Subject: small scouting helicopter for our hire fleet

We rent scouting drones to survey teams, film crews and search groups. We now want a small electric unmanned helicopter with one main rotor and a nose whose cameras can be exchanged. We would take 120 a year. Hirers are often beginners, so the craft will be landed hard, dragged through grass and carried about all day in dry, dusty weather.

It has to live in our carrying case, whose pocket is 450 mm long, 110 mm wide and 150 mm high. Getting it in and out must need no tools. Ready to fly, with pack and cameras, it should weigh less than 400 g.

It carries up to 20 g of cameras. Our standard set is a 4K module 19 mm square with an M12 lens, a thermal imager of 17 x 12 mm, both looking ahead and down, and an HD module of 14 x 11 mm looking steeply down. We own three-cell packs of 11.1 V and 850 mAh, 60 x 30 x 23 mm and 75 g, with XT30 connectors. We need nine minutes of hover from one.

It must take a level landing at 1.5 m/s on hard ground without damage. Nothing that turns at the tail may stand proud of the body. A handler must be able to cut all power by hand without reaching under the rotor. Pack and camera set must each change in the field within two minutes, with one small hand tool and no loose screws. Control runs at 2.4 GHz and video at 5.8 GHz, and the body must not mask either.

You can count on what any small drone firm has around it: composite lay-up, casting, machining, moulding, sheet and tube work, the usual kinds of printing, gear cutting, heat treatment, finishing and board assembly.

---

**What the brief asks of the structure**

I budget 300 g and check the loads at 350 g, or 3.4 N.

- **Case.** A body of 400 mm leaves 25 mm at each end of the pocket. With the nose 140 ahead of the mast and the fin 260 behind it, the tail fan sits 215 aft. Its 72 mm throat then starts at 179, just outside a rotor of 176 mm radius.
- **Hover.** I estimate 0.08 N m at 3,200 rpm (335 rad/s), or 27 W at the mast, with a peak of 0.15 N m.
- **Blade pull.** About 8.6 g centred 91 mm out gives 0.0086 × 0.091 × 335² = 88 N. I design for 90 N.
- **Yaw.** The fan must hold 0.15 / 0.215 = 0.70 N at peak.
- **Landing.** The two front legs carry about 0.8 of the mass. At 300 g that is ½ × 0.24 × 1.5² = 0.27 J. On legs of 21 N/mm each, √(0.27 × 21,000) = 75 N a leg. At 350 g it is 81 N.

**Choices that shape the craft**

| Question | Taken | Rejected, and why |
|---|---|---|
| Rotor drive | 19 g motor, 10:1 gear | Direct drive: at the same torque per gram, 0.15 N m needs about 190 g of motor |
| Tail drive | Fixed-pitch fan on its own motor, yaw by speed | Shaft from the mast: a right-angle drive at each end, and a fourth servo for pitch |
| Tail guard | Duct inside the fin | Open rotor: stands proud, and ideally needs 5.9 W for 0.70 N against 4.1 W in a duct |
| Structure | Two plates inside a thin skin | Load-bearing skin: a cracked cover would disturb gear mesh and mast |
| Pack access | Through the nose opening | Belly hatch: it would cut the bar that joins the legs under the pack |

**A rotor that folds flat**

Two blades fold back along the body, which four could not do as neatly. Each turns on a 3 mm sleeve 21 mm from the mast. An M2 bolt closes a 4.04 mm slot onto the 4 mm root, so friction holds the fold and a hand can move it.

The spindle floats in four O-rings and teeters 2.5°. Each grip runs on two radial bearings and a grooved thrust bearing that takes the blade's pull.

Three servos move the swashplate. A lift of 2.5 mm on a 10 mm pitch arm gives 14° of collective, and 8° of tilt adds 8°. At full collective the spinning blade resists pitch with about 0.0086 × 0.022² / 12 × 335² × sin 14° × cos 14° = 9 mN m. Shared through the links, that is about 4 mN m a servo, against 27 rated.

**Drive line**

A 12-tooth brass pinion turns a 120-tooth acetal wheel of module 0.4. Tooth load at peak is 0.15 / 0.024 = 6 N on a 4 mm face. The pinion is shifted by 0.3 module, because 12 plain teeth would be undercut. The motor needs 15 mN m at peak. At 3,500 rpm/V that is 5.5 A; whether the 1 A left below its limit of 6.5 A covers idle current and gear losses has to be measured.

A roller clutch lets the rotor run on if the motor stops. The 5 mm mast runs in two rubber-sealed MR105 bearings. Their blocks are dowelled to both side plates, and the motor mount slides in slots to set the mesh.

**Tail**

The fan's tips clear the throat by 1 mm. The fan screws' heads end 11.6 mm from the centre plane, just inside the flank. A 6 × 0.3 mm tube carries the duct and the satellite receiver. At the clamp, 0.70 N on a 155 mm lever gives 109 N mm over 7.3 mm³, or 15 MPa.

**Legs carried by the plates**

The nylon legs screw to a 9 × 2 mm aluminium bar, on which the side plates rest. At the inner screw hole, 81 × 21.8 / 4.67 = 378 MPa if the leg's tongue gives no help, against a yield near 500. The leg itself sees up to 81 × 16.8 / 37 = 37 MPa at its outer hole, against about 48 for PA12.

**Changing pack and cameras**

The cameras, their carrier and one half of a 12-pin spring connector form a cartridge, drawn home by two captive M2 screws. Two pilots enter before the pins touch. Behind it the pack slides out in a sled, whose XT30 plug meets its socket as it goes home.

The master switch lies in the fin's trailing edge, 79 mm outside the disc. It holds the main transistor on, so a broken lead also cuts the power.

**Materials and processes at 120 a year**

| Pieces | Material | Process and what it asks |
|---|---|---|
| Shells, pylon, nose, chin, legs, duct, fan, tray, sled, deck, clamp | PA12 | Nylon powder printing. No tooling for a 400 mm skin; 0.8 mm walls; play where parts slide together |
| Blades | PA6-GF30 | Moulded in a small two-plate mould; fibres lie along the span |
| Side plates, leg bar | Aluminium 7075-T6 | Laser-cut flat; precise holes reamed or tapped in jigs |
| Hub, grips | Aluminium 7075-T6 | Milled; every feature must be open to a straight cutter |
| Bearing blocks, motor mount, swashplate | Aluminium 6061-T6 | Milled; the turning ring is also turned |
| Mast, spindle | 42CrMo4 | Turned and ground; the mast is hardened |
| Main gear; pinion | Acetal; brass | Hobbed |
| Tail tube | Aluminium 6061-T6 | Sawn from drawn tube |

The printed halves may shrink unequally. One of the ten seam screws therefore sits in a round hole; the other nine sit in slots that point to it, longer by 0.5% of their distance.

Motors, servos, bearings, clutch, ball links, cameras, radio and video modules are bought.

**Leads and aerials**

Pack leads run outside the right plate. The tail motor's wires lie in a grooved strut, and enter through a notch open to the duct's edge, so their plug stays on. The skin is nylon, and both aerials sit ahead of the metal plates.

**Assembly and service**

Mast, gear and swashplate are built as one unit, then closed between the plates with motor, servos, tray and deck. The tail slides into its clamp loose. The shells place the duct, and only then is the clamp tightened through the right shell. Legs, chin, pylon, head, pack and nose follow. Legs and blades change without opening the shells.

**Check against the brief**

| Target | Verdict |
|---|---|
| Case pocket 450 × 110 × 150 | Met: 400 × 90 × 129, blades folded by hand at zero pitch |
| Under 400 g | Not shown: about 343 g before wires and the two boards' components, 14% over my budget, and 7 g more with 20 g of cameras, which leaves 50 g for those, broader blades and grilles; to be weighed |
| 20 g of cameras | To be tested. The standard set is 13 g, with two cameras looking 36° and one 58.5° below level; 20 g moves the balance to about 3.7 mm ahead of the mast, where I allow 4 |
| Your packs | Met, with 62.5 × 31.2 × 24.6 mm between hard parts, where tape and a foam pad take some of the height, but each is taped into its own sled, with its leads cut to length |
| Nine minutes | To be tested: 9.4 Wh × 0.85 / 52 W = 9.2 min, with almost nothing in hand for the drag of the bearings' seals and for the broader blades still to come; the 52 W has to be worked out again at full weight |
| Landing at 1.5 m/s | To be tested; the legs' margin is small, their bar can flex against the shells' pockets, and wires with 20 g of cameras pass the 350 g I checked. At 400 g it is 87 N a leg, or 406 MPa in the bar; its play in the pockets and fatigue at its holes have to be worked out |
| Tail | To be tested: the fan's screw heads end 0.2 mm inside the side's widest line, and the duct's play can use that up, so lower heads or a thinner hub are needed |
| Power cut | Met for reach, 79 mm outside the disc; the power board's cut-off is to be tested |
| Two-minute changes | To be tested: one hexagon key, two captive screws |
| Radio and video | To be tested for range |

**Weak spots**

The model still has the narrower blades and a duct without grilles.

- Full collective lifts an estimated 4.3 N, only about 1.2 times the weight with wires and 20 g of cameras, so the reserve for climbs and gusts is missed. A downdraught could drop it on someone, so the blades must be broader before release; their width has to be worked out against the motor's 6.5 A and the nine minutes, and the head checked again, for blades only 3% heavier already pull more than 90 N.
- A landing on one leg is not covered. If it takes all, √(2 × 0.315 × 21,000) = 115 N gives 537 MPa in the bar and 52 in the leg, past both limits, so both must be stronger before release.
- The pack comes out only after the nose.
- A fingertip can enter the duct from either side, so protection for fingers is missed. Both mouths must get a grille before release. On the right the fan's screw heads leave only 0.2 mm under the flank, so its shape has to be worked out: clear of the heads, and too stiff for a push to bend it onto the blades. The thrust that both cost has to be measured against the 0.70 N.
- Metal shields leave a gap that fine dust can pass, so mast and swashplate run in rubber-sealed bearings, whose drag has to be measured against the nine minutes. The thrust bearings are open, and the grips leave no room for seals, so all the grips' bearings are packed with grease at assembly; how often it needs renewing has to be tested in dust. The open gear and clutch, in air that the rotor drives through the body, belong in that test.
- Grass can enter the duct and catch the legs. The grilles must keep it out, and the pull on the legs has to be worked out.

design.py (build123d, millimetres) builds the pieces and their assembly, and ends with product, the parts list, where each made piece names the folder of its shop programs. Its other words: bodies: what moves as one, the first standing still; joins: how the copies of a body hold; joints: a tree, each at 0 in the pose drawn; holds_by: the pair that keeps a setting, or hand, or load; loops: pins that close a linkage; couples: gears, screws, belts and cables; cables: drawn only; order: each copy with the way it comes from, and how far; show: about six seconds of the product at work; along: threaded on before the wire is fixed; yearly: how many are made in a year; spec: the ratings, loads, sizes and flows of such a product; drives: what moves each axis; tools: tool points with their payload; balances: it walks, flies, swims or balances. Part 1 of 4:

FILE: design.py
"""Scout helicopter: two-blade rotor on a three-servo swashplate, ducted tail fan, exchangeable camera nose."""
import functools
import math
from itertools import pairwise

from build123d import *


# ---- Axes: x runs aft from the mast, z up from the feet
ROTOR_Z, ROTOR_R = 123, 176
FAN_X, FAN_Z = 215, 59
SWASH_Z = 94

# ---- Fuselage: its lines along x
WALL, SHELL_TURN = 0.8, 45
NOSE_X, TAIL_X = -140, 262
BACK = [(NOSE_X, 68.5), (-131, 77), (-123, 84.5), (-116, 88.2), (-100, 92), (-75, 96.4), (-46, 100), (-15, 102.4), (15, 103), (32, 101.6), (51, 97.4), (70, 91.8), (89, 86.3),
        (108, 82.7), (135, 81), (152, 81.6), (164, 84.4), (177, 90.9), (200, 103.7), (207, 107), (213, 107.5), (228, 106.1), (TAIL_X, 102.4)]
KEEL = [(NOSE_X, 40), (-115, 29), (-93, 24.8), (-43, 19.2), (-18, 16.9), (6, 15.9), (17, 16.3), (26, 18), (38, 22.5), (57, 30.4), (76, 38), (95, 44.2), (114, 47.6), (133, 49),
        (145, 47.4), (158, 42), (170, 34), (194, 16.8), (202, 12), (207, 11.4), (220, 12.4), (TAIL_X, 16.3)]
CREASE = [(NOSE_X, 62), (-93, 65.3), (-34, 68), (57, 69.7), (130, 66), (FAN_X, 60), (TAIL_X, 60)]
BEAM = [(NOSE_X, 13.5), (-128, 19), (-113, 24), (-90, 28.5), (-55, 32.5), (-10, 34), (25, 32), (55, 26.5), (85, 19), (112, 13), (138, 11), (190, 12), (228, 11.6), (TAIL_X, 9)]  # half the width
LEAN = [(NOSE_X, 10), (40, 10), (130, 7), (190, 2.5), (TAIL_X, 2.5)]  # of the flanks, from the crease
FULL = [(NOSE_X, 0.8), (-100, 0.95), (30, 0.95), (130, 0.75), (200, 0.82), (TAIL_X, 0.95)]  # 0.55 is an ellipse, 1 nearly square
FIN_EDGE = [(252.6, 109), (260, 61), (247.3, 9)]
SEAM_LIP, SEAM_GAP, LIP_T = 1.5, 0.3, 0.8
SEAMS = [(BACK, -112, -33), (BACK, 41, 246), (KEEL, -42, 196), (KEEL, 214, 244)]
SHELL_SCREWS = [(-106, 85), (-50, 94), (68, 86.5), (163, 78), (238, 98.8), (243, 21), (201, 19.5), (140, 54), (66, 40), (8, 21.2)]  # on the right side
SHELL_DATUM, SHELL_SLOT = SHELL_SCREWS[2], 0.005  # the halves shrink unequally: one hole is round, the others are slots toward it, longer by this share of their distance
BELLY_VENTS = ((-30, -8, 27, 49), (5, 9.5), 18, 2.6)  # the air that the rotor drives into the pylon leaves under the boards and the motor: each x, each y, long, wide
SIDE_LENS, LENS_T = (16, 39.3, 3.5, 32.7), 1.3  # x, z, wide, high
LAMP, SIDE_LAMP_AT, CHEEK_LAMP_Y = (8, 5, 1.8), (14, 47.1), 18.6  # the lamps stay on the chassis, behind lenses in the shells
CHEEK_X, CHEEK_Z, CHEEK_STEP = -108.3, 65.1, (3.4, 2.6)
CHEEK_DOTS = [(i * CHEEK_STEP[0], j * CHEEK_STEP[1]) for i in range(-2, 3) for j in (-1, 0, 1) if (i + j) % 2 == 0]
CHEEK_SINK, CHEEK_SLOPE, CHEEK_BOND = 2.1, 13.5, 0.1  # the lens's plate is glued on a flat seat inside the shell
CHEEK_D, CHEEK_HOLE = 2.3, 3
DUCT_D, DUCT_HALF, DUCT_WALL = 72, 6.5, 0.8
DUCT_PLAY = 0.2  # round the ring and at each side
TAIL_PAD_X, TAIL_PAD_Z = 206, 11.8
SWITCH_Z, SWITCH_SINK = 92, 7.7  # in the fin's trailing edge, 79 outside the rotor's disc and walled off from the fan
SWITCH_DISH = [(0.5, 18.5, 12.5), (-3, 11, 7)]  # for the fingertip: height above the edge, long, wide
SWITCH, SWITCH_LEVER, SWITCH_TRAVEL, SWITCH_PINS = (8.5, 3.7, 3.5), (2, 1.5, 4), 2, (2.5, 3.2)  # the pins' pitch and length

# ---- Pylon
PYLON_TOP, PYLON_HOLE, PYLON_ROOM = 115.5, 28.4, (-36, 46)
PYLON_BACK = [(-43, 101.2), (-35, 104.3), (-24, 110), (-15, PYLON_TOP), (-5, 121.5), (4, 123.5), (14, 121.5), (23.7, PYLON_TOP), (32, 109.3), (45, 101.7), (57, 96.9), (68, 93.4)]
PYLON_BEAM = [(-43, 5), (-34, 12.5), (-20, 20.6), (0, 24), (20, 21.4), (40, 12), (55, 6), (68, 3.5)]
PYLON_SINK, PYLON_LEAN, PYLON_FULL = 6, 17, 0.72
PYLON_SCREWS = [(-29, -2.5, 102.8), (37, -2.5, 102.2)]  # x, y and the height of the seat
HATCH = (-25, 33, 18.5)  # the opening under the pylon: from, to, half its width

# ---- Nose: s runs down its slope from the corner under the brow, n outward
NOSE_CORNER, NOSE_SLOPE, BROW_SLOPE, FLANGE = (-121.5, 65.8), 54, 7.5, 1.1
NOSE_N, NOTCH_R = 14.2, 4
HOOD_S, HOOD_W, HOOD_X = (-5.9, 8.2), 19, -136.6
HOOD_POCKET = [(-5.9, 3), (-5.9, 13), (-9.5, 10.4), (-11, 9)]  # under the brow, as s and n
CONE_S, CONE_MOUTH, CONE_BASE, CONE_BARREL, CONE_BORE = 18.6, 15.8, 26.4, 17.6, 14.3
CONE_RIBS, CONE_RIB_W = 8, 3.6
CHEEK_BLOCK_W, DOWN_TILT, DOWN_AT = 18, 31.5, (-104, 33.1)
# A spigot behind the nose's flange stands in the shells' mouth, and a captive screw at each side of the cone draws it home
SPIGOT, SPIGOT_PLAY, SPIGOT_T = [(12, -4.5), (24, -4.5), (52, -1.8)], 0.2, 0.9  # its edge, as s and n
NOSE_SCREW_Y, NOSE_POST, NOSE_LUG, KEEPER = 18.5, (5, 4.5), (5.4, 4.2), (1.8, 0.8)  # the nose's posts and the shells' lugs, across and long; the O-ring that keeps each screw
# The nose's connector: two pilots beside its contact half enter the bridge beside its pin half, before the pins touch
CONTACTS, CONTACTS_S, CONTACT_GRID = (5, 12, 3), 4.5, (2, 2, 2, 6)
PIN_BLOCK, PLUNGER = 4, (0.9, 0.8)  # the plungers are drawn pressed in by 0.9 of their 1.4
PILOT, PILOT_Y, PILOT_PLAY, PILOT_BUSH = (3, 6, 1), 9, 0.2, 5  # across, long, its taper
PILOT_SLOT, PILOT_LEAD = 0.6, 0.4  # one bush is so much longer, toward the other; the chamfer of their mouths
THERMAL, CAMERA, DOWN_CAMERA = (12, 17, 7), (19, 19, 8), (11, 14, 6)  # bodies
CARRIER_Y, CARRIER_T, CARRIER_GAP, CAMERA_PAD = 12.6, 1.4, 1, (3, 12, 1.5)  # foam, squeezed by a third
CARRIER_N = -CAMERA[2] - CARRIER_GAP
CARRIER_SCREWS, CARRIER_RIB = [(s, y) for s in (CONE_S, CONTACTS_S) for y in (CARRIER_Y, -CARRIER_Y)], (1, 4.5)
CONTACTS_N = CARRIER_N - CARRIER_T - CONTACTS[2]
PINS_N = CONTACTS_N - PLUNGER[1] - PIN_BLOCK
LUG_N = -NOSE_POST[1] - NOSE_LUG[1]

# ---- Chin and legs
CHIN = [(-93, 26.7), (-87.7, 19.7), (-49, 15.1), (-49, 26.7)]
CHIN_W, CHIN_BOSS_X, CHIN_BOSS_D, CHIN_Z = 22, -57.7, 16, 13.9
CHIN_BLEND = 1.9
CHIN_WINDOW = 14  # in the belly, under the panel
CHIN_SCREW = (-78, 8.1, 21)  # x, y and the height of the seat
LEG_X, LEG_W, LEG_T, LEG_RAKE, LEG_BEND, LEG_SPLAY, FOOT_Y = -51.3, 8.5, 3.2, 1.5, 4.5, 70, 45
LEG_EDGE = 1
SHOULDER_W, SHOULDER_Y, SHOULDER_Z, SHOULDER_END = 11.8, 29, 18.8, 22.6
SHOULDER = [(21.5, 29.1), (24, 28.5), (26.5, 26.6), (SHOULDER_Y, SHOULDER_END)]  # y and the height of its top
TONGUE_Y, TONGUE_T, KNEE_T, LEG_SCREWS_Y = 17, 6, 5.2, (20, 25)
BEARER, BEARER_Z = (9, 54, 2), 22.1  # the spring bar that joins the legs under the frames
FOOT_PAD, FOOT_PAD_Y = (5, 1, 0.4), 41.8  # across, thick, proud

# ---- Screws for plastics: 1.7 thread-forming
TAP_D, TAP_PILOT, TAP_CLEAR, TAP_WELL, TAP_BOSS = 1.7, 1.35, 2, 3.9, 4.2
TAP_DEPTH = 5.8

# ---- Chassis
FRAME_IN, FRAME_T, FRAME_HOLE = 16.5, 0.8, 1.9
FRAME_OUT = FRAME_IN + FRAME_T
BAR = 4  # the printed cross bars
TIGHT, DRIVEN, BONDED = 0.01, 0.02, 0.02  # a bearing's interference, a pin's, and the play for retaining compound
MAST_D, MAST_FOOT, MAST_BORE = 5, 44.5, 3.4
MAST_STEP = (3.8, 34)  # the bore is wider below the upper bearing, where the mast is bent less: across, deep
MAST_BEARING = (5, 6.4, 10, 4)  # MR105: bore, inner ring, outside, width
LOWER_Z, UPPER_Z = 49, 80.5  # the bearing blocks' inner faces
BLOCK_D, BLOCK_H, BLOCK_ARM, BLOCK_PITCH, BLOCK_LIP = 12.4, 4.8, (9, 3.2), 6, 8.4
BLOCK_WINDOW, BLOCK_DOWEL = (9.1, 5.2), (1.5, 4)  # y and diameter; across and long
SIDE_TAP = (3.8, 4.4)  # M1.6: thread and drill
COLLAR_D, MAST_FLOAT = 6.4, 0.05

# ---- Main drive
MODULE, PINION_TEETH, GEAR_TEETH, SHIFT, BACKLASH = 0.4, 12, 120, 0.3, 0.04
MOTOR_X = MODULE * (PINION_TEETH + GEAR_TEETH) / 2
GEAR_Z, GEAR_W, GEAR_WEB, GEAR_RIM, GEAR_HUB, GEAR_HOLES = LOWER_Z + 2, 4, 1.6, 44, 13.4, (14.3, 12, 6)
PINION_W, MOTOR_SHAFT = 5, 2
CLUTCH, CLUTCH_BORE, CROSS_PIN = (6, 10, 8), 9.92, (2, 8)
SLEEVE_HEAD, GEAR_SPACER = (8.4, 4), (6.8, 1.8)
SLEEVE_Z = LOWER_Z + GEAR_SPACER[1]
SLEEVE_NECK = GEAR_Z + CLUTCH[2] + 0.1 - SLEEVE_Z
CROSS_PIN_Z = SLEEVE_Z + SLEEVE_NECK + SLEEVE_HEAD[1] / 2
COLLAR_Z = SLEEVE_Z + SLEEVE_NECK + SLEEVE_HEAD[1]
COLLAR_H = UPPER_Z - MAST_FLOAT - COLLAR_Z
MOTOR_Z, MOTOR_D, MOTOR_H, MOTOR_HOLES = LOWER_Z - BLOCK_ARM[1] / 2, 23, 17, 16
MOTOR_MOUNT, MOTOR_MOUNT_PITCH, MESH_SLOT, MOTOR_CLEAR, PINION_CLEAR = (14.6, 3.2), 11, (0.6, 1.7), MOTOR_D + 1, 8
MOUNT_NOTCH = (7, 5.5)  # between the frame screws: wide, deep
M2_CLEAR, M2_SINK, INSERT = 2.2, 4.48, (3, 3)  # the heat-set insert's hole and length

# ---- Swashplate and links
INPUT_R, INPUT_ANGLES, OUTPUT_R, OUTPUT_H, DRIVE_R = 15, (240, 120, 0), 10, 5.3, 12
LINK_BALL, BALL_NECK, BALL_FACE, EYE = 3.5, 2.2, 1.5, (5.4, 2)
LINK_END, LINK_GRIP = 8, 4  # a link end's length from the ball, and the rod's way into it
SWASH_BALL, SWASH_RACE = (7.5, 5), (10, 3.5)
SWASH_BEARING = (12, 13.8, 18, 4)  # 6701
FIXED_RING_D, FIXED_RING_LIP, ARM_W = 20.4, (16.6, 0.8), 4.6
TURNING_BORE, TURNING_D, TURNING_TOP = 8.2, 13.2, 7.1
GUIDE_PIN, GUIDE_T, GUIDE_TOP = (2, 10, 10.1), 1.5, 101  # the pin: across, long, from this radius
SHOE = (3, 2.3, 4.6, 0.5)  # its waist across and long, its flanges across and thick
DRIVER_Z, DRIVER_W, DRIVER_H, HINGE_PIN = 107.8, 7, 3.2, (2, 10)
ARM_H, ARM_SLOTS, DRIVER_EAR, DRIVER_EYE = 3.8, (4.4, 2.3), 5, 1.6  # the slots end so far from the two pins
HINGE_PLAY, HINGE_FLOAT, HINGE_TIGHT = 0.02, 0.1, 0.04
PHASE_X, PHASE_PIN = 5.8, (2, 14)
DRIVER_TAIL, BALANCE_WEIGHT = 13.4, (1.7, 3.3, BALL_NECK + BALL_FACE)  # opposite the scissor: the driver's tail balances its arm, a weight on the turning ring its link and ball

# ---- Servos
SERVO_L, SERVO_W, SERVO_AXIS, SERVO_DOWN, SERVO_UP, SERVO_BOSS = 23, 12, 6, 14.5, 4.5, 3
SERVO_EAR, SERVO_PITCH = (32, 1.5), 27.6
SERVO_Z, HORN_R, HORN_FACE, SERVO_SWING = 68, 6.5, 11, 35
SERVO_Y = INPUT_R * math.sin(math.radians(120)) - HORN_R
FRONT_EARS_X, REAR_EARS_X = -INPUT_R / 2 - BALL_NECK - HORN_FACE, INPUT_R + BALL_NECK + HORN_FACE
SERVO_MID = SERVO_Z + SERVO_L / 2 - SERVO_AXIS
EAR_ZS = (SERVO_MID - SERVO_PITCH / 2, SERVO_MID + SERVO_PITCH / 2)
MOUNT_XS = (FRONT_EARS_X - BAR / 2, REAR_EARS_X + BAR / 2)

# ---- Rotor head: x along the blade from the mast, z from the rotor's plane
HUB_L, HUB_W, HUB_LOW, HUB_HIGH, HUB_R = 14, 11, -3.4, 2.9, 2
HUB_BORE, HUB_SLOT, PHASE_NOTCH = 3.2, 0.9, 2.3  # the spindle's bore, the depth of the mast's slot, the width of the pin's notch
TEE_H, TEE_SPIGOT, HEAD_SCREW = 2.2, (4.4, 0.7), (3.8, 5.5, 10)  # the mast's tee lies across the hub; its screws' y, top and length
TEE_Z = ROTOR_Z + HUB_LOW + HUB_SLOT
SPINDLE_D, SPINDLE_TAP, DAMPER_X, DAMPER_SEAT, DAMPER_CORD, DAMPER_PITCH = 2.5, 5.5, 4.3, 4.2, 1, 1.1  # two O-rings a side
SPACER_X = DAMPER_X + 2 * DAMPER_PITCH
GRIP_BEARING, THRUST_W, SHIM_T, GRIP_SHOULDER = (2.5, 3.6, 6, 1.8), 3, 0.2, (4.6, 0.6)  # 682X and the grooved F2.5-6M
THRUST_BALLS, THRUST_RACE_T, THRUST_GROOVE_R = (6, 1.2, 4.25), 1, 0.65  # the balls' number, size and circle
THRUST_GROOVE_Z = (THRUST_W - THRUST_BALLS[1]) / 2 + THRUST_GROOVE_R  # a groove's centre, from the back of its race
GRIP_X, PITCH_ARM_X, GRIP_NECK, FORK_X, BOLT_X, GRIP_END = 7.8, 10, 13.2, 16.6, 21, 24.2  # the neck is round as far as the cap reaches
GRIP_D, GRIP_W, GRIP_H = 10.4, 10, 7.4
NUT_SLEEVE, NUT_HEAD, NUT_SLOT = (3, GRIP_H - 0.25), (5.5, 1.2, 0.7), (1.2, 0.6)  # the head: across, high and its chamfer
ROOT_PLAY, SLEEVE_PLAY = 0.04, 0.05  # the bolt closes the lugs on the blade's root
THRUST_X = GRIP_X + GRIP_BEARING[3] + GRIP_SHOULDER[1]
OUTER_BEARING_X = THRUST_X + THRUST_W + SHIM_T
SPINDLE_HALF = OUTER_BEARING_X + GRIP_BEARING[3]
PITCH_DROP, PITCH_POST = 2.5, 3.3
CAP_D, CAP_UNDER, CAP_RIM, CAP_H, CAP_KEY = 25.5, 1.6, 0.3, 2.9, (1.4, 0.7)
CAP_SINK = M2_SINK + 2 * (HUB_HIGH + CAP_H - HEAD_SCREW[1])  # the countersinks, level with the crown
ROOT_T, ROOT_R, CUFF_X = 4, 4.2, 15
# From the bolt: x, leading edge, chord
BLADE = [(CUFF_X - 1, 5.2, 12.4, 2.8), (22, 6, 18, 2.8), (34, 6.2, 22, 2.8), (125, 6.2, 22, 2.8), (131, 4.8, 20.6, 2), (137, 1.6, 17.4, 1.3), (146, -5.8, 10, 1.1), (ROTOR_R - BOLT_X - 0.5, -13.3, 2.5, 1.1)]
BLADE_EDGE = 0.8  # a blunt trailing edge
BLADE_DROOP = 0.45  # the leading edge lies this share of the way from the middle down to the flat underside

# ---- Tail fan
STRUTS, STRUT_W, STRUT_T, POD_D, POD_T, POD_CAP_H = 5, 4.4, 3.2, 14.6, 2, 2.8
TAIL_MOTOR_D, TAIL_MOTOR_H, TAIL_HOLES, POD_BORE = 14, 10.5, 9, 3
TAIL_LEAD, LEAD_GROOVE, LEAD_NOTCH = 1.1, (2.4, 1.8), 1.4  # 24 AWG; its groove in a strut, wide and deep; its way in from the ring's edge
FAN_HOLES = 5  # T-mount of small outrunners: two M2 holes beside the 1.5 shaft
FAN_BLADES, FAN_HUB, FAN_PLANE = 3, (13.6, 4), 1.3
FAN_CAMBER, FAN_EDGE, FAN_SHAFT, FAN_PILOT = 0.06, 0.7, 1.5, 1.45  # the bore is printed small and reamed to the shaft
# Radius, leading and trailing edge, pitch, rake, thickness
FAN_BLADE = [(5.5, 3.1, -1, 24, 0, 1.8), (9, 3.2, -1.8, 30, 0, 1.7), (12.7, 3.4, -4.6, 28, 0.5, 1.4), (29.6, 3, -3.3, 16, 1.8, 1.1), (33.2, 1.5, -3, 14, 2, 1), (34.9, -0.7, -2.9, 14, 2.1, 1)]
TAIL_MOTOR_Y = POD_T - DUCT_HALF
SPAR, SPAR_Z, SPAR_FROM, SPAR_TO, SPAR_SOCKET = (6, 0.3), 64, 46, 176, 10

# ---- Battery and boards
# In the bay x runs aft to the sled's rear wall, and z up from the pack's underside
BATTERY, BAY_AT, BAY_TILT, TRAY_T = (60, 30, 23), (-11.3, 23), 6, 1
PACK_ROOM = 2.5  # behind the pack's sealed end: packs are sold up to 1.5 longer
SLED_FRONT = -BATTERY[0] - PACK_ROOM - WALL
TRAY_TABS, TRAY_TAB_L, TRAY_BAR, TRAY_RAIL = (-48, -12), 6, (3, 11.7), 10.7
TRAY_WINDOWS = [[(-57.5, 20.5), (-53, 6.5), (-44.5, 20.5)], [(-24, 20.5), (-15.3, 7.5), (-15.3, 20.5)], [(-45.5, 4), (-19, 4), (-29.5, 20.5), (-36.5, 20.5)], [(-8.3, 6), (0, 15.5), (0, 20.5), (-10, 20.5)]]  # inside those of the frames
GUARD_X, GUARD_Z, RAMP = -18, 24.6, (-64.5, -76, -3.4)  # the roof under the main gear; where the rails' ramps begin and end, and how low
SLED_W, SLED_WALL, SLED_WING = 30.6, 12, (SLED_FRONT, -59.5, 2, 4)  # the wings hold its front down: from, to, low, high
PULL_RING, PULL_HOLE = (-82, 19, 1.6, 4.5), (-66, 14)  # its end, width, thickness and lip; the hole's rear edge and size
LATCH, LATCH_ROOT, BARB = (-77, 11, 2.2), (-46, -38), 1.2  # its tip, width and thickness
OVERTRAVEL, LATCH_PLAY = 1, 0.2  # the barb rises 1 before the plug is home, for sled, tray and connector scatter by 0.8 together; the sled is drawn back at the barb
XT30, XT30_PLUG, XT30_AT, XT30_GROOVE = (9.5, 10.2, 5.2), 7, (13.5, 9, 6.1), (1.4, 0.5)  # the two halves meet here
SOCKET_RIB, PLUG_CHEEK = (1.2, 2), (8, 0.2)  # they keep the two halves in line: the ribs' width and rear height; the cheeks' length under the rear stop, and their play
BATTERY_PAD, BATTERY_PAD_X, BATTERY_GAP = (6, 12, 3), -47, 2  # foam, squeezed by a third
CLIP, CLIP_ROOM = (3, 5.6, 6), (4, 4.6)
CLIPS = [(41.5, 1, 51), (0, 1, 74), (0, -1, 74)]  # x, side, z
STACK_X, STACK_Z, STACK_HOLES, GROMMET, BOARD_T = -58, 60.5, 20, (4.6, 3, 6.4), 1
DECK_BARS = (-72, -44)
BRIDGE, BRIDGE_PEG, BRIDGE_STRUT = (1.6, 38.8, 7), (2.6, 2.6), (3, 1)  # the deck's cross bar: deep against the spring pins, thin so that it follows the pilots; a peg at each end stands in a shell
AERIAL, AERIAL_AT = (6, 26, 0.6), (-93, 74)
FLIGHT_BOARD, POWER_BOARD, VIDEO_BOARD, SOCKET_H = (41, 30), (42, 28), 27, 2.9
FLIGHT_Z = STACK_Z + (GROMMET[2] - BOARD_T) / 2
FLIGHT_SOCKETS = {"servo 3": (17.4, -9), "servo 1": (17.4, 0), "servo 2": (17.4, 9), "radio": (-17.4, -1), "range": (-17.4, -9.5), "video": (-17.4, 7.5), "power": (0, 11.8), "navigation": (0, -11.8)}
SERVICE_SOCKET = (-17.3, 0)  # under the flight board, open toward the nose
VIDEO_SOCKETS = {"nose": (-11.5, 0), "aerial": (-5.5, 4), "link": (0, 10.5), "lamps": (0, -10.5)}
POWER_X, POWER_Z, REAR_DECK_X, REAR_DECK_ZS, CLAMP_SCREW = 66, 72.5, 50, (59.7, 68.3), (57.5, 58.6)
POWER_PADS = {"plus": (0.5, 12), "minus": (5, 12), "main": (0, -14), "tail": (21, -8), "switch": (21, 8), "link": (-17.8, 0), "lamps": [(-17.8, -10), (-17.8, 10)]}
RADIO_AT, NAVIGATION_X, NAVIGATION = (-83, 64), 106, (15, 15, 5.5)
CHASSIS_POSTS = [(DECK_BARS[0], STACK_Z - BAR / 2), (MOUNT_XS[0], EAR_ZS[1]), (REAR_DECK_X, REAR_DECK_ZS[0])]
FRAME_EDGE = [(-75.5, 61.5), (-38, 61.5), (-26.5, 90.3), (-19.5, 90.3), (-14, 85), (21, 85), (27, 90.3), (34, 90.3), (53, 71), (53, 56.5), (35.5, 44.4), (6, 44.4), (-14, 21.3), (-46, 24.2), (-56.5, 24.2), (-64.5, 25.6), (-75.5, 55)]
FRAME_WINDOWS = [[(-70.8, 55), (-67.5, 58.3), (-49, 58.3), (-46.3, 55), (-63, 32)], [(-42.5, 55), (-60, 30.5), (-26.5, 27)], [(-39.5, 57), (-23.7, 56.5), (-23.7, 29)], [(-20.5, 46.3), (-6.2, 46.3), (-6.2, 39.3), (-17, 26.8), (-20.5, 27)],
                 [(-20.3, 49.8), (20.3, 49.8), (20.3, 56.5), (-20.3, 56.5)], [(-19.5, 59.5), (-19.5, 83), (-7, 82), (-1.7, 78), (-1.7, 59.5)], [(1.7, 59.5), (1.7, 78), (7, 82), (28.4, 82), (28.4, 62.5), (26, 59.5)],
                 [(34.4, 59.5), (32, 62.5), (32, 87.5), (47, 72), (47, 59.5)], [(23.5, 50.2), (23.5, 56.5), (44, 56.5), (36, 50.2)], [(-35, 60.4), (-26.5, 60.4), (-23, 63.5), (-23, 90)]]


def sind(angle):
    return math.sin(math.radians(angle))


def cosd(angle):
    return math.cos(math.radians(angle))


def tand(angle):
    return math.tan(math.radians(angle))


def along(line, x):
    """The value at x of a fair curve that passes through the line's points and never overshoots them."""
    steps = [b[0] - a[0] for a, b in pairwise(line)]
    rates = [(b[1] - a[1]) / h for (a, b), h in zip(pairwise(line), steps)]
    inner = [3 * (g + h) / ((2 * h + g) / p + (h + 2 * g) / q) if p * q > 0 else 0 for (p, q), (g, h) in zip(pairwise(rates), pairwise(steps))]
    slopes = [rates[0], *inner, rates[-1]]
    k = max([0, *(i for i in range(len(steps)) if line[i][0] <= x)])
    h, t = steps[k], (x - line[k][0]) / steps[k]
    return (1 + 2 * t) * (1 - t) ** 2 * line[k][1] + t * (1 - t) ** 2 * h * slopes[k] + t * t * (3 - 2 * t) * line[k + 1][1] + t * t * (t - 1) * h * slopes[k + 1]


def inset(line, x, wall):
    """How far a wall shifts that line at x."""
    return wall * math.hypot(1, (along(line, x + 2) - along(line, x - 2)) / 4)


def quarter(x, beam, mid, far, lean, full, centre=0.0):
    """A quarter of a section: from the crease, leaning in, round to the back or keel."""
    start, end = Vector(x, beam, mid), Vector(x, centre, far)
    corner = Vector(x, beam - math.copysign(tand(lean) * abs(far - mid), beam), far)
    return Edge.make_bezier(start, start + (corner - start) * full, end + (corner - end) * full, end)


def stations(first, last, count):
    return [first + (last - first) * k / count for k in range(count + 1)]


def skinned(sections):
    """A smooth solid through sections along x. Each is four quarters, or two that a straight line closes."""
    xs = [(quarters[0] @ 0).X for quarters in sections]
    sheets = [Face.make_gordon_surface(ribs, [Edge.make_spline([rib @ t for rib in ribs], parameters=xs) for t in (0, 1)]) for ribs in zip(*sections)]
    rims = ShapeList(edge for sheet in sheets for edge in sheet.edges())
    ends = [rims.filter_by(lambda e: abs(e.center().X - x) < 0.01) for x in (xs[0], xs[-1])]
    if len(sheets) == 2:
        seam = (sections[0][0] @ 0 - sections[0][1] @ 0).length < 0.01
        corners = [[rib @ float(seam) for rib in sections[k]] for k in (0, -1)]
        rails = [rims.filter_by(lambda e: e.length > (xs[-1] - xs[0]) * 0.99).sort_by_distance(corner)[0] for corner in corners[0]]
        lines = [Edge.make_line(*pair) for pair in corners]
        sheets.append(Face(Wire(rails + lines)) if seam else Face.make_surface_from_curves(*rails))
        ends = [[*end, line] for end, line in zip(ends, lines)]
    return Solid(Shell(sheets + [Face(Wire(end)) for end in ends])).fix()


def hull_section(x, side, wall):
    lean, full, mid = along(LEAN, x), along(FULL, x), along(CREASE, x)
    beam = along(BEAM, x) - inset(BEAM, x, wall) / cosd(lean)
    ends = (along(BACK, x) - inset(BACK, x, wall), along(KEEL, x) + inset(KEEL, x, wall))
    centre = -0.3 * side * (wall > 0)
    return [quarter(x, s * beam, mid, z, lean, full, centre) for s in ([side] if side else [1, -1]) for z in ends]


@functools.cache
def hull(side=0, wall=0.0):
    """The fuselage, or its left (-1) or right (1) half. With a wall: the room inside, which runs past the seam."""
    return skinned([hull_section(x, side, wall) for x in stations(NOSE_X + wall, TAIL_X, 60)])


def pylon_form(wall=0.0, first=PYLON_BACK[0][0], last=PYLON_BACK[-1][0]):
    """The pylon before its top is cut flat; its foot lies inside the fuselage."""
    sections = []
    for x in stations(first, last, 24):
        beam, foot = along(PYLON_BEAM, x) - inset(PYLON_BEAM, x, wall) / cosd(PYLON_LEAN), along(BACK, x) - PYLON_SINK - wall
        top = along(PYLON_BACK, x) - inset(PYLON_BACK, x, wall)
        sections.append([quarter(x, s * beam, foot, top, PYLON_LEAN, PYLON_FULL) for s in (1, -1)])
    return skinned(sections)


UP = (Align.CENTER, Align.CENTER, Align.MIN)
X, Y, Z = Vector(1, 0, 0), Vector(0, 1, 0), Vector(0, 0, 1)


def facing(point, z_dir, x_dir=None):
    """A place whose z points that way: a screw's head, a hole's mouth."""
    return Location(Plane(point, x_dir=x_dir, z_dir=z_dir))


def flank(y):
    """A sketch plane across the craft at y, drawn in x and z."""
    return Plane.XZ.offset(-y)


def across(sketch, y0, y1, mode=Mode.ADD):
    """Extrudes a sketch drawn on Plane.XZ from y0 to y1."""
    return extrude(Pos(0, y0, 0) * sketch, amount=abs(y1 - y0), dir=(0, math.copysign(1, y1 - y0), 0), mode=mode)


def outline(points, plane=Plane.XZ):
    return plane * Face(Wire.make_polygon(points))


def discs(centres, d, plane=Plane.XZ):
    return Sketch([plane * Pos(u, v) * Face(Wire.make_circle(d / 2)) for u, v in centres])


NOSE = Plane((NOSE_CORNER[0], 0, NOSE_CORNER[1]), x_dir=(cosd(NOSE_SLOPE), 0, -sind(NOSE_SLOPE)), z_dir=(-sind(NOSE_SLOPE), 0, -cosd(NOSE_SLOPE)))
DOWN = Plane((DOWN_AT[0], 0, DOWN_AT[1]), x_dir=(cosd(DOWN_TILT), 0, -sind(DOWN_TILT)), z_dir=(-sind(DOWN_TILT), 0, -cosd(DOWN_TILT)))
FIN_SLOPE = (FIN_EDGE[1][0] - FIN_EDGE[0][0]) / (FIN_EDGE[0][1] - FIN_EDGE[1][1])
TRAILING = Plane((FIN_EDGE[0][0] + FIN_SLOPE * (FIN_EDGE[0][1] - SWITCH_Z), 0, SWITCH_Z), x_dir=(FIN_SLOPE, 0, -1), z_dir=(1, 0, FIN_SLOPE))
MASTER_SWITCH = TRAILING.offset(-SWITCH_SINK).location


def on(plane, u, n):
    """x and z of the point u along and n above one of the nose's or the fin's planes."""
    point = plane.from_local_coords((u, 0, n))
    return point.X, point.Z


def notch(depth=0.0):
    """All that lies under the brow and ahead of the nose's slope, by more than depth."""
    x, z = on(NOSE, depth * tand((NOSE_SLOPE - BROW_SLOPE) / 2), depth)
    low = on(NOSE, 60, depth)
    cut = outline([(x - 30, z + 30 * tand(BROW_SLOPE)), (x, z), low, (x - 30, low[1])])
    return cut.fillet_2d(NOTCH_R - depth, cut.vertices().sort_by_distance((x, 0, z))[:1])


def mouth(wall):
    """The nose's opening, inside a wall of this thickness."""
    return (hull(0, wall) & Face.make_rect(200, 200, NOSE)).face()


BRIDGE_AT = on(NOSE, CONTACTS_S, PINS_N - BRIDGE[2] / 2)


def seam_strip(line, first, last, outer, inner):
    """A strip along the back or keel, between two depths under the skin."""
    way, xs = -1 if line is BACK else 1, stations(first, last, round((last - first) / 4))
    edges = [Edge.make_spline([Vector(x, 0, along(line, x) + way * inset(line, x, depth)) for x in xs]) for depth in (outer, inner)]
    return Face(Wire([*edges, *(Edge.make_line(edges[0] @ t, edges[1] @ t) for t in (0, 1))]))


def switch_dish(wall=0.0):
    """The hollow in the fin's trailing edge, in which the switch's lever stands below the outline."""
    with BuildPart() as dish:
        for k, (high, long, wide) in enumerate(SWITCH_DISH):
            with BuildSketch(TRAILING.offset(high - k * wall)):
                SlotOverall(long + (2.8 - 1.6 * k) * wall, wide + (2.6 - 1.2 * k) * wall)
        loft(ruled=True)
    return dish.part


def shell_slots(width):
    """At each of the seam's screws: a circle at the datum, elsewhere a slot that points to it."""
    with BuildSketch(Plane.XZ) as slots:
        for x, z in SHELL_SCREWS:
            run, rise = x - SHELL_DATUM[0], z - SHELL_DATUM[1]
            with Locations((x, z)):
                if (x, z) == SHELL_DATUM:
                    Circle(width / 2)
                else:
                    SlotCenterToCenter(round(SHELL_SLOT * math.hypot(run, rise), 1), width, rotation=math.degrees(math.atan2(rise, run)))
    return slots.sketch


def shell_bosses(side):
    """All that stands into the room of one half."""
    fan, far = [(FAN_X, FAN_Z)], side * 40
    with BuildPart() as bosses:
        across(outline([*((x - 0.85, z) for x, z in FIN_EDGE), (270, 0), (270, 110)]), -40, 40)
        across(discs(fan, DUCT_D + 2 * (DUCT_WALL + DUCT_PLAY + 1)), side * (DUCT_HALF - 1.4), far)  # the duct's mouth, and the rim that locates its ring
        if side > 0:
            across(shell_slots(TAP_WELL + 2 * LIP_T), -1, far)
        else:
            across(discs(SHELL_SCREWS, TAP_BOSS), 1, -7)
            for x, z in SHELL_SCREWS:  # a rib ties each boss to the back or keel
                skin = along(BACK if z > along(CREASE, x) else KEEL, x)
                across(outline([(x - 0.5, z), (x + 0.5, z), (x + 0.5, skin), (x - 0.5, skin)]), 1, -6)
            with Locations(PYLON_SCREWS):
                Cylinder(TAP_BOSS / 2, 13)
        across(discs(CHASSIS_POSTS, TAP_WELL + 2 * LIP_T), side * FRAME_OUT, far)
        if side < 0:  # sockets over the frame's screw heads
            across(discs(CHASSIS_POSTS, 3.6), -FRAME_OUT, far, Mode.SUBTRACT)
        with BuildSketch(NOSE.offset(LUG_N)):  # lug for the nose's screw, with a foot that spreads on the skin
            with Locations((CONE_S, -side * (NOSE_SCREW_Y + 5))):
                SlotCenterToCenter(10, NOSE_LUG[0], rotation=90)
            Polygon([(CONE_S + s, -side * (NOSE_SCREW_Y + y)) for s, y in ((0, 0), (NOSE_LUG[0] / 2, 0), (12, 8), (0, 8))][::-side], align=None)
        extrude(amount=NOSE_LUG[1])
        across(discs([BRIDGE_AT], BRIDGE_PEG[0] + 2), side * (BRIDGE[1] / 2 + 0.4), far)
        with Locations((CHIN_SCREW[0], side * CHIN_SCREW[1], CHIN_SCREW[2] + 3)):
            Cylinder(TAP_BOSS / 2, 7)
        with Locations((LEG_X, side * (FRAME_OUT + 7.4), SHOULDER_Z + 3.4)):
            Box(BEARER[0] + 2.4, 14, 6.8)
        with Locations((TAIL_PAD_X, 0, TAIL_PAD_Z)):
            Cylinder(5, 3)
        add(switch_dish(WALL))
        with Locations(CHEEKS[side > 0]):  # the cheek lens's seat
            add(cheek_plate(CHEEK_BOND, 2 * CHEEK_SINK, WALL))
    return bosses.part


def shell_openings(side):
    """The nose, the duct, the vents and every hole of one half."""
    fan, far = [(FAN_X, FAN_Z)], side * 40
    mouths = [(DUCT_HALF + 0.5, DUCT_D, DUCT_D + 0.1), (13, DUCT_D + 2.2, DUCT_D + 7)]
    with BuildPart() as openings:
        across(outline([*FIN_EDGE, (275, 0), (275, 115)]), -40, 40)
        across(notch(), -40, 40)
        across(discs(fan, DUCT_D + 2 * (DUCT_WALL + DUCT_PLAY)), -side, side * (DUCT_HALF + DUCT_PLAY))
        across(discs(fan, DUCT_D - 0.1), 0, side * (DUCT_HALF + 1))
        for y, long, high in mouths:
            with BuildSketch(flank(side * y)):
                with Locations(fan):
                    Ellipse(high / 2, long / 2, rotation=90)
        loft(ruled=True)
        with BuildSketch(Plane.XZ):  # the lamps' windows
            with Locations(SIDE_LENS[:2]):
                Rectangle(*SIDE_LENS[2:])
            with Locations([(CHEEK_X + x, CHEEK_Z + z) for x, z in CHEEK_DOTS]):
                Circle(CHEEK_HOLE / 2)
        extrude(amount=40, both=True)
        with BuildSketch(Plane.XY.offset(PYLON_TOP)):  # opening under the pylon
            with Locations(((HATCH[0] + HATCH[1]) / 2, 0)):
                SlotOverall(HATCH[1] - HATCH[0], 2 * HATCH[2])
        extrude(amount=-20)
        for x in BELLY_VENTS[0]:
            with BuildSketch(Plane.XY.offset(along(KEEL, x))):
                with Locations([(x, side * y) for y in BELLY_VENTS[1]]):
                    SlotOverall(*BELLY_VENTS[2:])
            extrude(amount=7, both=True)
        with BuildSketch(Plane.XY.offset(BEARER_Z + 0.1)):  # the leg's pocket, and the bearer's
            with Locations((LEG_X, side * (TONGUE_Y + 7.8))):
                Rectangle(LEG_W + 0.4, 16)
        extrude(amount=-4)
        with Locations((LEG_X, 0, BEARER_Z + BEARER[2] / 2 + 0.05)):
            Box(*(size + 0.3 for size in BEARER))
        with Locations([(LEG_X, side * y, BEARER_Z + BEARER[2]) for y in LEG_SCREWS_Y]):  # room for the leg screws' tips
            Cylinder(1.3, 1.4)
        with Locations((CHIN_SCREW[0], side * CHIN_SCREW[1], CHIN_SCREW[2] + 2)):
            Cylinder(TAP_PILOT / 2, 12)
        with Locations((CHIN_BOSS_X - 11, 0, CHIN_Z + 8)):  # way for the range sensor's lead and its plug
            Cylinder(CHIN_WINDOW / 2, 8)
        with Locations((TAIL_PAD_X, 0, TAIL_PAD_Z - 2)):
            Cylinder(4.3, 4)
        add(switch_dish())
        with BuildSketch(TRAILING):  # the lever's slot
            RectangleRounded(SWITCH_LEVER[0] + SWITCH_TRAVEL + 1.4, SWITCH_LEVER[1] + 1, 0.5)
        extrude(amount=SWITCH[2] - SWITCH_SINK)
        across(discs([BRIDGE_AT], BRIDGE_PEG[0] + 0.3), side * BRIDGE[1] / 2, side * (BRIDGE[1] / 2 + BRIDGE_PEG[1] + 0.4))
        with Locations(NOSE * Pos(CONE_S, -side * NOSE_SCREW_Y, LUG_N)):  # the insert goes in from behind, so that the screw draws it onto a shoulder
            Cylinder(INSERT[0] / 2, INSERT[1], align=UP)
            Cylinder(M2_CLEAR / 2, NOSE_LUG[1], align=UP)
        if side > 0:
            across(shell_slots(TAP_WELL), 1.5, far)
            across(shell_slots(TAP_CLEAR), -1, 2)
            across(discs(CHASSIS_POSTS, TAP_WELL), FRAME_OUT + 1.2, far)
            across(discs(CHASSIS_POSTS, TAP_CLEAR), -1, FRAME_OUT + 2)
            across(discs([CLAMP_SCREW], TAP_WELL), FRAME_OUT, far)  # the spar is clamped once the shells have placed the duct
        else:
            across(discs(SHELL_SCREWS, TAP_PILOT), 1, -TAP_DEPTH)
            with Locations(PYLON_SCREWS):
                Cylinder(TAP_PILOT / 2, 16)
    return openings.part


def shell_half(side):
    """One half of the skin, turned to lie corner to corner in the printer. The left has the seam's lip and the screws' bosses, the right their wells."""
    with BuildPart() as room:
        add(hull(side, WALL))
        add(shell_bosses(side), mode=Mode.SUBTRACT)
    with BuildPart() as shoulder:
        for y, top in SHOULDER:
            with BuildSketch(flank(side * y)):
                with Locations((LEG_X, (SHOULDER_Z + top) / 2)):
                    RectangleRounded(SHOULDER_W, top - SHOULDER_Z, 1.8)
        loft()
        extrude(shoulder.faces().filter_by(Plane.XZ).sort_by(Axis.Y)[0 if side > 0 else -1], amount=SHOULDER[0][0] - CHIN_W / 2 - 1)
    with BuildPart() as lip:
        for seam in SEAMS:
            across(seam_strip(*seam, WALL + SEAM_GAP, WALL + SEAM_GAP + LIP_T), -0.7, SEAM_LIP)
            across(seam_strip(*seam, WALL / 2, WALL + SEAM_GAP + LIP_T / 2), -1.3, -0.2)
    with BuildPart() as shell:
        add(hull(side))
        add(shoulder.part)
        add(room.part, mode=Mode.SUBTRACT)
        if side < 0:
            add(lip.part)
        add(shell_openings(side), mode=Mode.SUBTRACT)
    return shell.part.solid().transformed((0, SHELL_TURN, 0))


def make_left_shell():
    return shell_half(-1)


def make_right_shell():
    return shell_half(1)


def make_pylon_fairing():
    with BuildPart() as room:
        add(pylon_form(WALL, *PYLON_ROOM))
        split(bisect_by=Plane.XY.offset(PYLON_TOP - 1), keep=Keep.BOTTOM)
        with Locations(PYLON_SCREWS):
            Cylinder(TAP_WELL / 2 + LIP_T, 20, mode=Mode.SUBTRACT)
    with BuildPart() as fairing:
        add(pylon_form())
        split(bisect_by=Plane.XY.offset(PYLON_TOP), keep=Keep.BOTTOM)
        add(hull(), mode=Mode.SUBTRACT)
        add(room.part, mode=Mode.SUBTRACT)
        with Locations((0, 0, PYLON_TOP)):
            Hole(PYLON_HOLE / 2, 1.5)
        with Locations([(x, y, z + 8) for x, y, z in PYLON_SCREWS]):
            CounterBoreHole(TAP_CLEAR / 2, TAP_WELL / 2, 8, 12)
    return fairing.part

def make_nose_insert():
    """The camera cartridge's body, and the battery's door."""
    with BuildPart() as spigot:
        extrude(mouth(WALL + SPIGOT_PLAY) - mouth(WALL + SPIGOT_PLAY + SPIGOT_T), amount=NOSE_POST[1] + 1, dir=-NOSE.z_dir)
        edge = [(SPIGOT[0][0] - 2, 1), *SPIGOT, (SPIGOT[-1][0], 1)]
        across(outline([on(NOSE, s, n) for s, n in edge]), -40, 40, Mode.INTERSECT)
    with BuildPart() as nose:
        add(hull())
        across(notch(), -40, 40, Mode.INTERSECT)
        across(notch(FLANGE), -40, 40, Mode.SUBTRACT)
        # Hood of the thermal imager, cone of the main camera, block of the downward camera
        brow = NOSE_CORNER[1] + (NOSE_CORNER[0] - HOOD_X) * tand(BROW_SLOPE) - FLANGE / 2
        hood = [(HOOD_X, brow), (HOOD_X, on(NOSE, HOOD_S[0], NOSE_N)[1]), on(NOSE, HOOD_S[1], NOSE_N), on(NOSE, HOOD_S[1], FLANGE / 2), on(NOSE, 0, FLANGE / 2)]
        across(outline(hood), -HOOD_W / 2, HOOD_W / 2)
        across(outline([on(DOWN, -6.8, 0), on(DOWN, 11, 0), on(NOSE, 27.5, FLANGE / 2)]), -CHEEK_BLOCK_W / 2, CHEEK_BLOCK_W / 2)
        with Locations(NOSE * Pos(CONE_S, 0, FLANGE)):
            Cone(CONE_BARREL / 2, CONE_MOUTH / 2, NOSE_N - FLANGE, align=UP)
        rib = outline([(CONE_BORE / 2, FLANGE / 2), (CONE_BASE / 2, FLANGE / 2), (CONE_BASE / 2, FLANGE + 0.1), (CONE_MOUTH / 2 - 0.3, NOSE_N - 0.1), (CONE_BORE / 2, NOSE_N - 0.1)])
        for k in range(CONE_RIBS):
            extrude(NOSE.location * Pos(CONE_S, 0) * Rot(0, 0, 360 / CONE_RIBS * k) * rib, amount=CONE_RIB_W / 2, both=True)
        add(spigot.part)
        with BuildSketch(NOSE):  # posts of the two screws, tied to those of the carrier
            with Locations((CONE_S, 0)):
                with GridLocations(0, 2 * NOSE_SCREW_Y, 1, 2):
                    Circle(NOSE_POST[0] / 2)
                with GridLocations(0, NOSE_SCREW_Y + CARRIER_Y, 1, 2):
                    Rectangle(1.4, NOSE_SCREW_Y - CARRIER_Y)
        extrude(amount=-NOSE_POST[1])
        with Locations([NOSE * Pos(CONE_S, s * NOSE_SCREW_Y, FLANGE) for s in (1, -1)]):
            CounterSinkHole(M2_CLEAR / 2, M2_SINK / 2, FLANGE + NOSE_POST[1], 90)
            with Locations((0, 0, -FLANGE - NOSE_POST[1])):
                Cylinder(KEEPER[0] / 2 + KEEPER[1] - 0.05, KEEPER[1] + 0.2, align=UP, mode=Mode.SUBTRACT)
        with BuildSketch(NOSE):  # posts of the camera carrier
            with Locations(CARRIER_SCREWS):
                Circle(TAP_BOSS / 2)
        extrude(amount=CARRIER_N)
        with Locations([NOSE * facing((s, y, CARRIER_N), -Z) for s, y in CARRIER_SCREWS]):
            Hole(TAP_PILOT / 2, TAP_DEPTH)
        # Seats and windows of the three cameras
        with BuildSketch(NOSE.offset(NOSE_N - 1)):
            with Locations((sum(HOOD_S) / 2, 0)):
                Rectangle(THERMAL[0] + 0.3, THERMAL[1] + 0.3)
        extrude(amount=-16, mode=Mode.SUBTRACT)
        across(outline([on(NOSE, s, n) for s, n in HOOD_POCKET]), 1 - HOOD_W / 2, HOOD_W / 2 - 1, Mode.SUBTRACT)
        with Locations(NOSE * Pos(sum(HOOD_S) / 2, 0, NOSE_N)):
            CounterSinkHole(3.4, 4.2, 2, 90)
        with Locations(NOSE * Pos(CONE_S, 0, NOSE_N)):
            Hole(CONE_BORE / 2, NOSE_N + 1)
        with BuildSketch(DOWN.offset(-1)):
            Rectangle(DOWN_CAMERA[0] + 0.3, DOWN_CAMERA[1] + 0.3)
        extrude(amount=-9, mode=Mode.SUBTRACT)
        with Locations(DOWN):
            Hole(5.75, 1.5)
    return nose.part


def make_chin_panel():
    x, y, seat = CHIN_SCREW
    (x0, z0), (x1, z1), r = CHIN[1], CHIN[2], CHIN_BOSS_D / 2
    slope = (z0 - z1) / (x1 - x0)
    with BuildPart() as blend:  # from the boss into the sloping underside
        with BuildSketch(Plane.XZ):
            Polygon((0, -CHIN_BLEND), (r, -CHIN_BLEND), (r + CHIN_BLEND, -CHIN_BLEND), (r + CHIN_BLEND, 0.5), (0, 0.5), align=None)
            with Locations((r + CHIN_BLEND + 0.05, 0.05 - CHIN_BLEND)):
                Circle(CHIN_BLEND + 0.05, mode=Mode.SUBTRACT)
        revolve(axis=Axis.Z)
    with BuildPart() as chin:
        across(outline(CHIN), -CHIN_W / 2, CHIN_W / 2)
        fillet([e for e in chin.edges() if abs(e.center().Y) > 1 and e.center().Z < 20], 1)
        with Locations((CHIN_BOSS_X, 0, CHIN_Z)):
            Cone(CHIN_BOSS_D / 2, CHIN_BOSS_D / 2 + 0.6, 4, align=UP)
        with Locations(Pos(CHIN_BOSS_X, 0, z1 + slope * (x1 - CHIN_BOSS_X)) * Rot(0, math.degrees(math.atan(slope)), 0)):
            add(blend.part)
        across(outline([(x0 - 10, CHIN_Z), (x1, CHIN_Z), (x1, 30), (x0 - 10, 30)]), -CHIN_W, CHIN_W, Mode.INTERSECT)
        with BuildPart(mode=Mode.SUBTRACT):
            across(outline([(-92, 27.2), (-87.1, 20.6), (-50, 16.2), (-50, 27.2)]), 1 - CHIN_W / 2, CHIN_W / 2 - 1)
            with Locations((x, y, seat), (x, -y, seat)):
                Cylinder(TAP_WELL / 2 + 0.9, 14, mode=Mode.SUBTRACT)
        with Locations((CHIN_BOSS_X, 0, CHIN_Z + 1)):  # seat and window of the range sensor
            Cylinder(CHIN_BOSS_D / 2 - 1, 5, align=UP, mode=Mode.SUBTRACT)
            Hole(4.5, 2)
        with Locations([Pos(x, s * y, seat - 4) * Rot(180, 0, 0) for s in (1, -1)]):
            CounterBoreHole(TAP_CLEAR / 2, TAP_WELL / 2, 4, 10)
        add(hull(), mode=Mode.SUBTRACT)
    return chin.part


def leg(side):
    """An S-shaped strip, raked forward, that tapers from its knee; its tongue lies in the shoulder's pocket and is screwed to the bearer."""
    root, sole, under = SHOULDER_Y + 0.2, FOOT_PAD[2], BEARER_Z - TONGUE_T
    knee = root + (LEG_BEND + LEG_T / 2) * tand(LEG_SPLAY / 2) + 0.2
    back = lambda z: knee + (SHOULDER_END - z) / tand(LEG_SPLAY)
    heel, crook = back(sole) - LEG_T / sind(LEG_SPLAY), back(under) - KNEE_T / sind(LEG_SPLAY)
    corners = [(TONGUE_Y, SHOULDER_END, 0), (knee, SHOULDER_END, LEG_BEND + LEG_T / 2), (back(sole + LEG_T), sole + LEG_T, LEG_BEND - LEG_T / 2),
               (FOOT_Y, sole + LEG_T, 0), (FOOT_Y, sole, 0), (heel, sole, LEG_BEND - LEG_T / 2), (crook, under, LEG_BEND), (TONGUE_Y, under, 0)]
    with BuildPart() as part:
        with BuildSketch(Plane.YZ.offset(LEG_X)) as front_view:
            Polygon([(side * y, z) for y, z, _ in corners[::-side]], align=None)
            for y, z, radius in corners:
                if radius:
                    fillet(front_view.vertices().sort_by_distance((side * y, z))[0], radius)
        extrude(amount=LEG_W, both=True)
        bends = [(LEG_X, SHOULDER_END + 1), (LEG_X, under), (LEG_X - LEG_RAKE, 4), (LEG_X - LEG_RAKE, sole - 1)]
        with BuildSketch(Plane.XZ) as side_view:
            Polygon([*((x - LEG_W / 2, z) for x, z in bends), *((x + LEG_W / 2, z) for x, z in bends[::-1])], align=None)
            fillet(side_view.vertices().sort_by(Axis.Y)[2:-2], LEG_BEND)
        extrude(amount=FOOT_Y + 1, both=True, mode=Mode.INTERSECT)
        fillet([e for e in part.edges() if abs((e @ 0 - e @ 1).Y) > 0.01], LEG_EDGE)
        with Locations((LEG_X, 0, BEARER_Z)):
            Box(2 * LEG_W, 2 * root, TONGUE_T, align=UP, mode=Mode.SUBTRACT)
        with Locations([(LEG_X, side * y, BEARER_Z) for y in LEG_SCREWS_Y]):
            Hole(M2_CLEAR / 2 + 0.05, TONGUE_T + 1)
        with Locations((LEG_X - LEG_RAKE, side * FOOT_PAD_Y, FOOT_PAD[1] - 1)):
            Cylinder(FOOT_PAD[0] / 2 + 0.15, 2, mode=Mode.SUBTRACT)
    return part.part


def make_left_leg():
    return leg(-1)


def make_right_leg():
    return leg(1)


def make_leg_bearer():
    """Takes the legs' bending across the belly, and their landing load into the side frames."""
    wide, long, thick = BEARER
    with BuildPart() as bearer:
        with BuildSketch():
            RectangleRounded(wide, long, 1)
        extrude(amount=thick)
        with Locations([(0, s * y) for s in (1, -1) for y in LEG_SCREWS_Y]):
            Hole(1)
    return bearer.part


def cheek_y(x):
    """The cheek lens's outer face, which follows the flank."""
    return along(BEAM, CHEEK_X) - CHEEK_SINK + x * tand(CHEEK_SLOPE)


def cheek_plate(inner, outer, rim):
    """A slab between two heights above the lens's outer face, with a rim round the seven holes."""
    half = 2 * CHEEK_STEP[0] + CHEEK_HOLE / 2 + rim
    with BuildPart() as plate:
        with BuildSketch():
            Polygon([(x, cheek_y(x) + high) for x, high in ((-half, inner), (half, inner), (half, outer), (-half, outer))], align=None)
        extrude(amount=CHEEK_STEP[1] + CHEEK_HOLE / 2 + rim, both=True)
        fillet(plate.edges().filter_by(Axis.Y), 2 + rim)
    return plate.part


def make_cheek_lens():
    """From the middle of the cluster: seven domed light pipes on a plate."""
    with BuildPart() as lens:
        add(cheek_plate(-1, 0, 0.2))
        for x, z in CHEEK_DOTS:
            across(discs([(x, z)], CHEEK_D), cheek_y(x) - 0.5, cheek_y(x) + CHEEK_SINK + 0.4 - abs(z) * tand(LEAN[0][1]))
        fillet([e for e in lens.edges().filter_by(GeomType.CIRCLE) if e.is_closed], 0.7)
    return lens.part


def make_side_lens():
    """A diffusing bar that follows the right flank."""
    x, z, wide, high = SIDE_LENS
    with BuildPart() as strip:
        with BuildSketch(Plane.YZ.offset(-wide / 2)):
            for wall, mode in ((-0.1, Mode.ADD), (LENS_T - 0.1, Mode.SUBTRACT)):
                add(Plane.YZ.offset(x).to_local_coords(Face(Wire(hull_section(x, 0, wall)))), mode=mode)
            with Locations((25, z)):
                Rectangle(40, high, mode=Mode.INTERSECT)
        extrude(amount=wide)
    return strip.part


# ---- Tail

def make_duct_ring():
    """Around the fan's axis: the throat, five struts, the motor's pod, the spar's socket and the master switch's seat."""
    outside, spar = DUCT_D / 2 + DUCT_WALL, SPAR_Z - FAN_Z
    with BuildPart() as duct:
        with BuildSketch(flank(-DUCT_HALF)) as star:
            Circle(POD_D / 2)
            with PolarLocations(DUCT_D / 4 + 0.25, STRUTS):
                Rectangle(DUCT_D / 2 + 0.5, STRUT_W)
            fillet([v for v in star.vertices() if abs(math.hypot(v.X, v.Y) - POD_D / 2) < 0.01], 2.2)
        extrude(amount=-STRUT_T)
        across(discs([(0, 0)], TAIL_MOTOR_D + 1), TAIL_MOTOR_Y, 0, Mode.SUBTRACT)
        with BuildSketch(Plane.XZ):
            Circle(outside)
            Circle(DUCT_D / 2, mode=Mode.SUBTRACT)
        extrude(amount=DUCT_HALF, both=True)
        with BuildSketch(Plane.YZ.offset(SPAR_TO - SPAR_SOCKET - FAN_X)):
            with Locations((0, spar)):
                Circle(SPAR[0] / 2 + 1)
        extrude(amount=FAN_X - SPAR_TO + SPAR_SOCKET - DUCT_D / 2 + 1.5)
        with BuildSketch(Plane.XZ):
            Circle(DUCT_D / 2)
            with Locations((-DUCT_D / 2, spar)):
                Rectangle(8, 12, mode=Mode.INTERSECT)
        extrude(amount=DUCT_HALF, both=True, mode=Mode.SUBTRACT)
        with Locations(Plane.YZ.offset(SPAR_TO - SPAR_SOCKET - FAN_X) * Pos(0, spar) * Rot(180, 0, 0)):
            Hole(SPAR[0] / 2 + 0.15, SPAR_SOCKET)
        # The motor's wires are laid into the upper front strut through a notch that is open to the ring's edge, with their plug on; silicone fills both
        with BuildSketch(flank(STRUT_T - DUCT_HALF - LEAD_GROOVE[1])):
            with PolarLocations((outside + 1 + TAIL_MOTOR_D / 2) / 2, 1, 720 / STRUTS):
                Rectangle(outside + 1 - TAIL_MOTOR_D / 2, LEAD_GROOVE[0])
        extrude(amount=-LEAD_GROOVE[0], mode=Mode.SUBTRACT)
        with BuildSketch(flank(STRUT_T - DUCT_HALF)):
            with PolarLocations(outside, 1, 720 / STRUTS):
                Rectangle(4 * DUCT_WALL, LEAD_NOTCH)
        extrude(amount=-2 * DUCT_HALF, mode=Mode.SUBTRACT)
        with Locations(flank(-DUCT_HALF)):
            Hole(POD_BORE / 2, POD_T)
            with PolarLocations(TAIL_HOLES / 2, 4):
                Hole(1.15, POD_T)
        seat = Plane(Pos(-FAN_X, 0, -FAN_Z) * MASTER_SWITCH)
        web = [on(seat, SWITCH[0] / 2, -0.5), on(seat, -SWITCH[0] / 2, -0.5), *(((outside - 0.3) * cosd(a), (outside - 0.3) * sind(a)) for a in (51, 45, 39))]
        across(outline(web), SWITCH[1] / 2 - 0.6, SWITCH[1] / 2 + 0.6)
        with Locations(seat):
            with Locations((0, 0, 0.4)):
                Box(SWITCH[0] + 1.9, SWITCH[1] + 1.9, 2.8)
            Box(SWITCH[0] + 0.2, SWITCH[1] + 0.2, 2, align=UP, mode=Mode.SUBTRACT)
            Box(2 * SWITCH_PINS[0] + 1.6, 1.6, 4, mode=Mode.SUBTRACT)
    return duct.part


def make_pod_cap():
    """Covers the tail motor's screws; its peg is set in the pod with silicone, which peels off for service."""
    with BuildPart() as cap:
        Cylinder(POD_D / 2, POD_CAP_H, align=UP)
        fillet(cap.edges().group_by(Axis.Z)[-1], 0.6)
        Cylinder(POD_D / 2 - 0.75, POD_CAP_H - 0.9, align=UP, mode=Mode.SUBTRACT)
        with Locations((0, 0, 0.2 - POD_T)):
            Cylinder(POD_BORE / 2 - 0.05, POD_T + POD_CAP_H - 0.7, align=UP)
        chamfer(cap.edges().group_by(Axis.Z)[0], 0.3)
    return cap.part


def half_thickness(u, thick, edge):
    """Of a four-digit aerofoil with a blunt trailing edge, at a share u of its chord."""
    return 5 * (thick - 0.3 * edge) * (0.2969 * u ** 0.5 - 0.126 * u - 0.3516 * u ** 2 + 0.2843 * u ** 3 - 0.1036 * u ** 4) + edge / 2 * u


def wing_section(point, sides):
    """Two splines from the leading edge, through point(u, side), and the trailing edge between them."""
    shares = [1 - cosd(a) for a in range(0, 91, 15)]
    skins = [Edge.make_spline([point(u, side) for u in shares], parameters=list(range(len(shares)))) for side in sides]
    return Wire([*skins, Edge.make_line(skins[0] @ 1, skins[1] @ 1)])


def make_tail_fan():
    """Along y, from the motor's bell. The upper blade goes aft and blows to the left."""
    sections = []
    for radius, lead, trail, pitch, rake, thick in FAN_BLADE:
        place = Pos((lead + trail) / 2, FAN_PLANE - rake, radius) * Rot(0, 0, pitch)
        chord = (lead - trail) / cosd(pitch)
        sections.append(place * wing_section(lambda u, side: Vector(chord * (0.5 - u), 4 * FAN_CAMBER * chord * (u * (1 - u) - 0.15) + side * half_thickness(u, thick, FAN_EDGE)), (1, -1)))
    blade = Solid.make_loft(sections, ruled=True)
    with BuildPart() as fan:
        across(discs([(0, 0)], FAN_HUB[0]), 0, FAN_HUB[1])
        add([Rot(0, 360 / FAN_BLADES * k, 0) * blade for k in range(FAN_BLADES)])
        with Locations(Plane.XZ):
            Hole(FAN_PILOT / 2)
            with GridLocations(FAN_HOLES, 0, 2, 1):
                Hole(M2_CLEAR / 2)
    return fan.part


def make_tail_spar():
    with BuildPart() as spar:
        with BuildSketch(Plane.YZ):
            Circle(SPAR[0] / 2)
            Circle(SPAR[0] / 2 - SPAR[1], mode=Mode.SUBTRACT)
        extrude(amount=SPAR_TO - SPAR_FROM)
    return spar.part


def make_receiver_saddle():
    with BuildPart() as saddle:
        with BuildSketch(Plane.YZ):
            Circle(SPAR[0] / 2 + 1)
            with Locations((0, SPAR[0] / 2)):
                Rectangle(4, 2)
        extrude(amount=3, both=True)
        with BuildSketch(Plane.XY.offset(SPAR[0] / 2 + 0.6)):
            RectangleRounded(NAVIGATION[0] - 2, NAVIGATION[1] - 2, 2)
        extrude(amount=0.9)
        with Locations(Plane.YZ):
            Hole(SPAR[0] / 2 + 0.15)
    return saddle.part


# ---- Chassis

BAY = Pos(BAY_AT[0], 0, BAY_AT[1]) * Rot(0, BAY_TILT, 0)


def in_bay(x, z):
    point = (BAY * Pos(x, 0, z)).position
    return point.X, point.Z


BLOCK_DOWELS = [(0, LOWER_Z - BLOCK_ARM[1] / 2), (0, UPPER_Z + BLOCK_ARM[1] / 2)]
BLOCK_HOLES = [(s * BLOCK_PITCH / 2, z) for _, z in BLOCK_DOWELS for s in (-1, 1)]
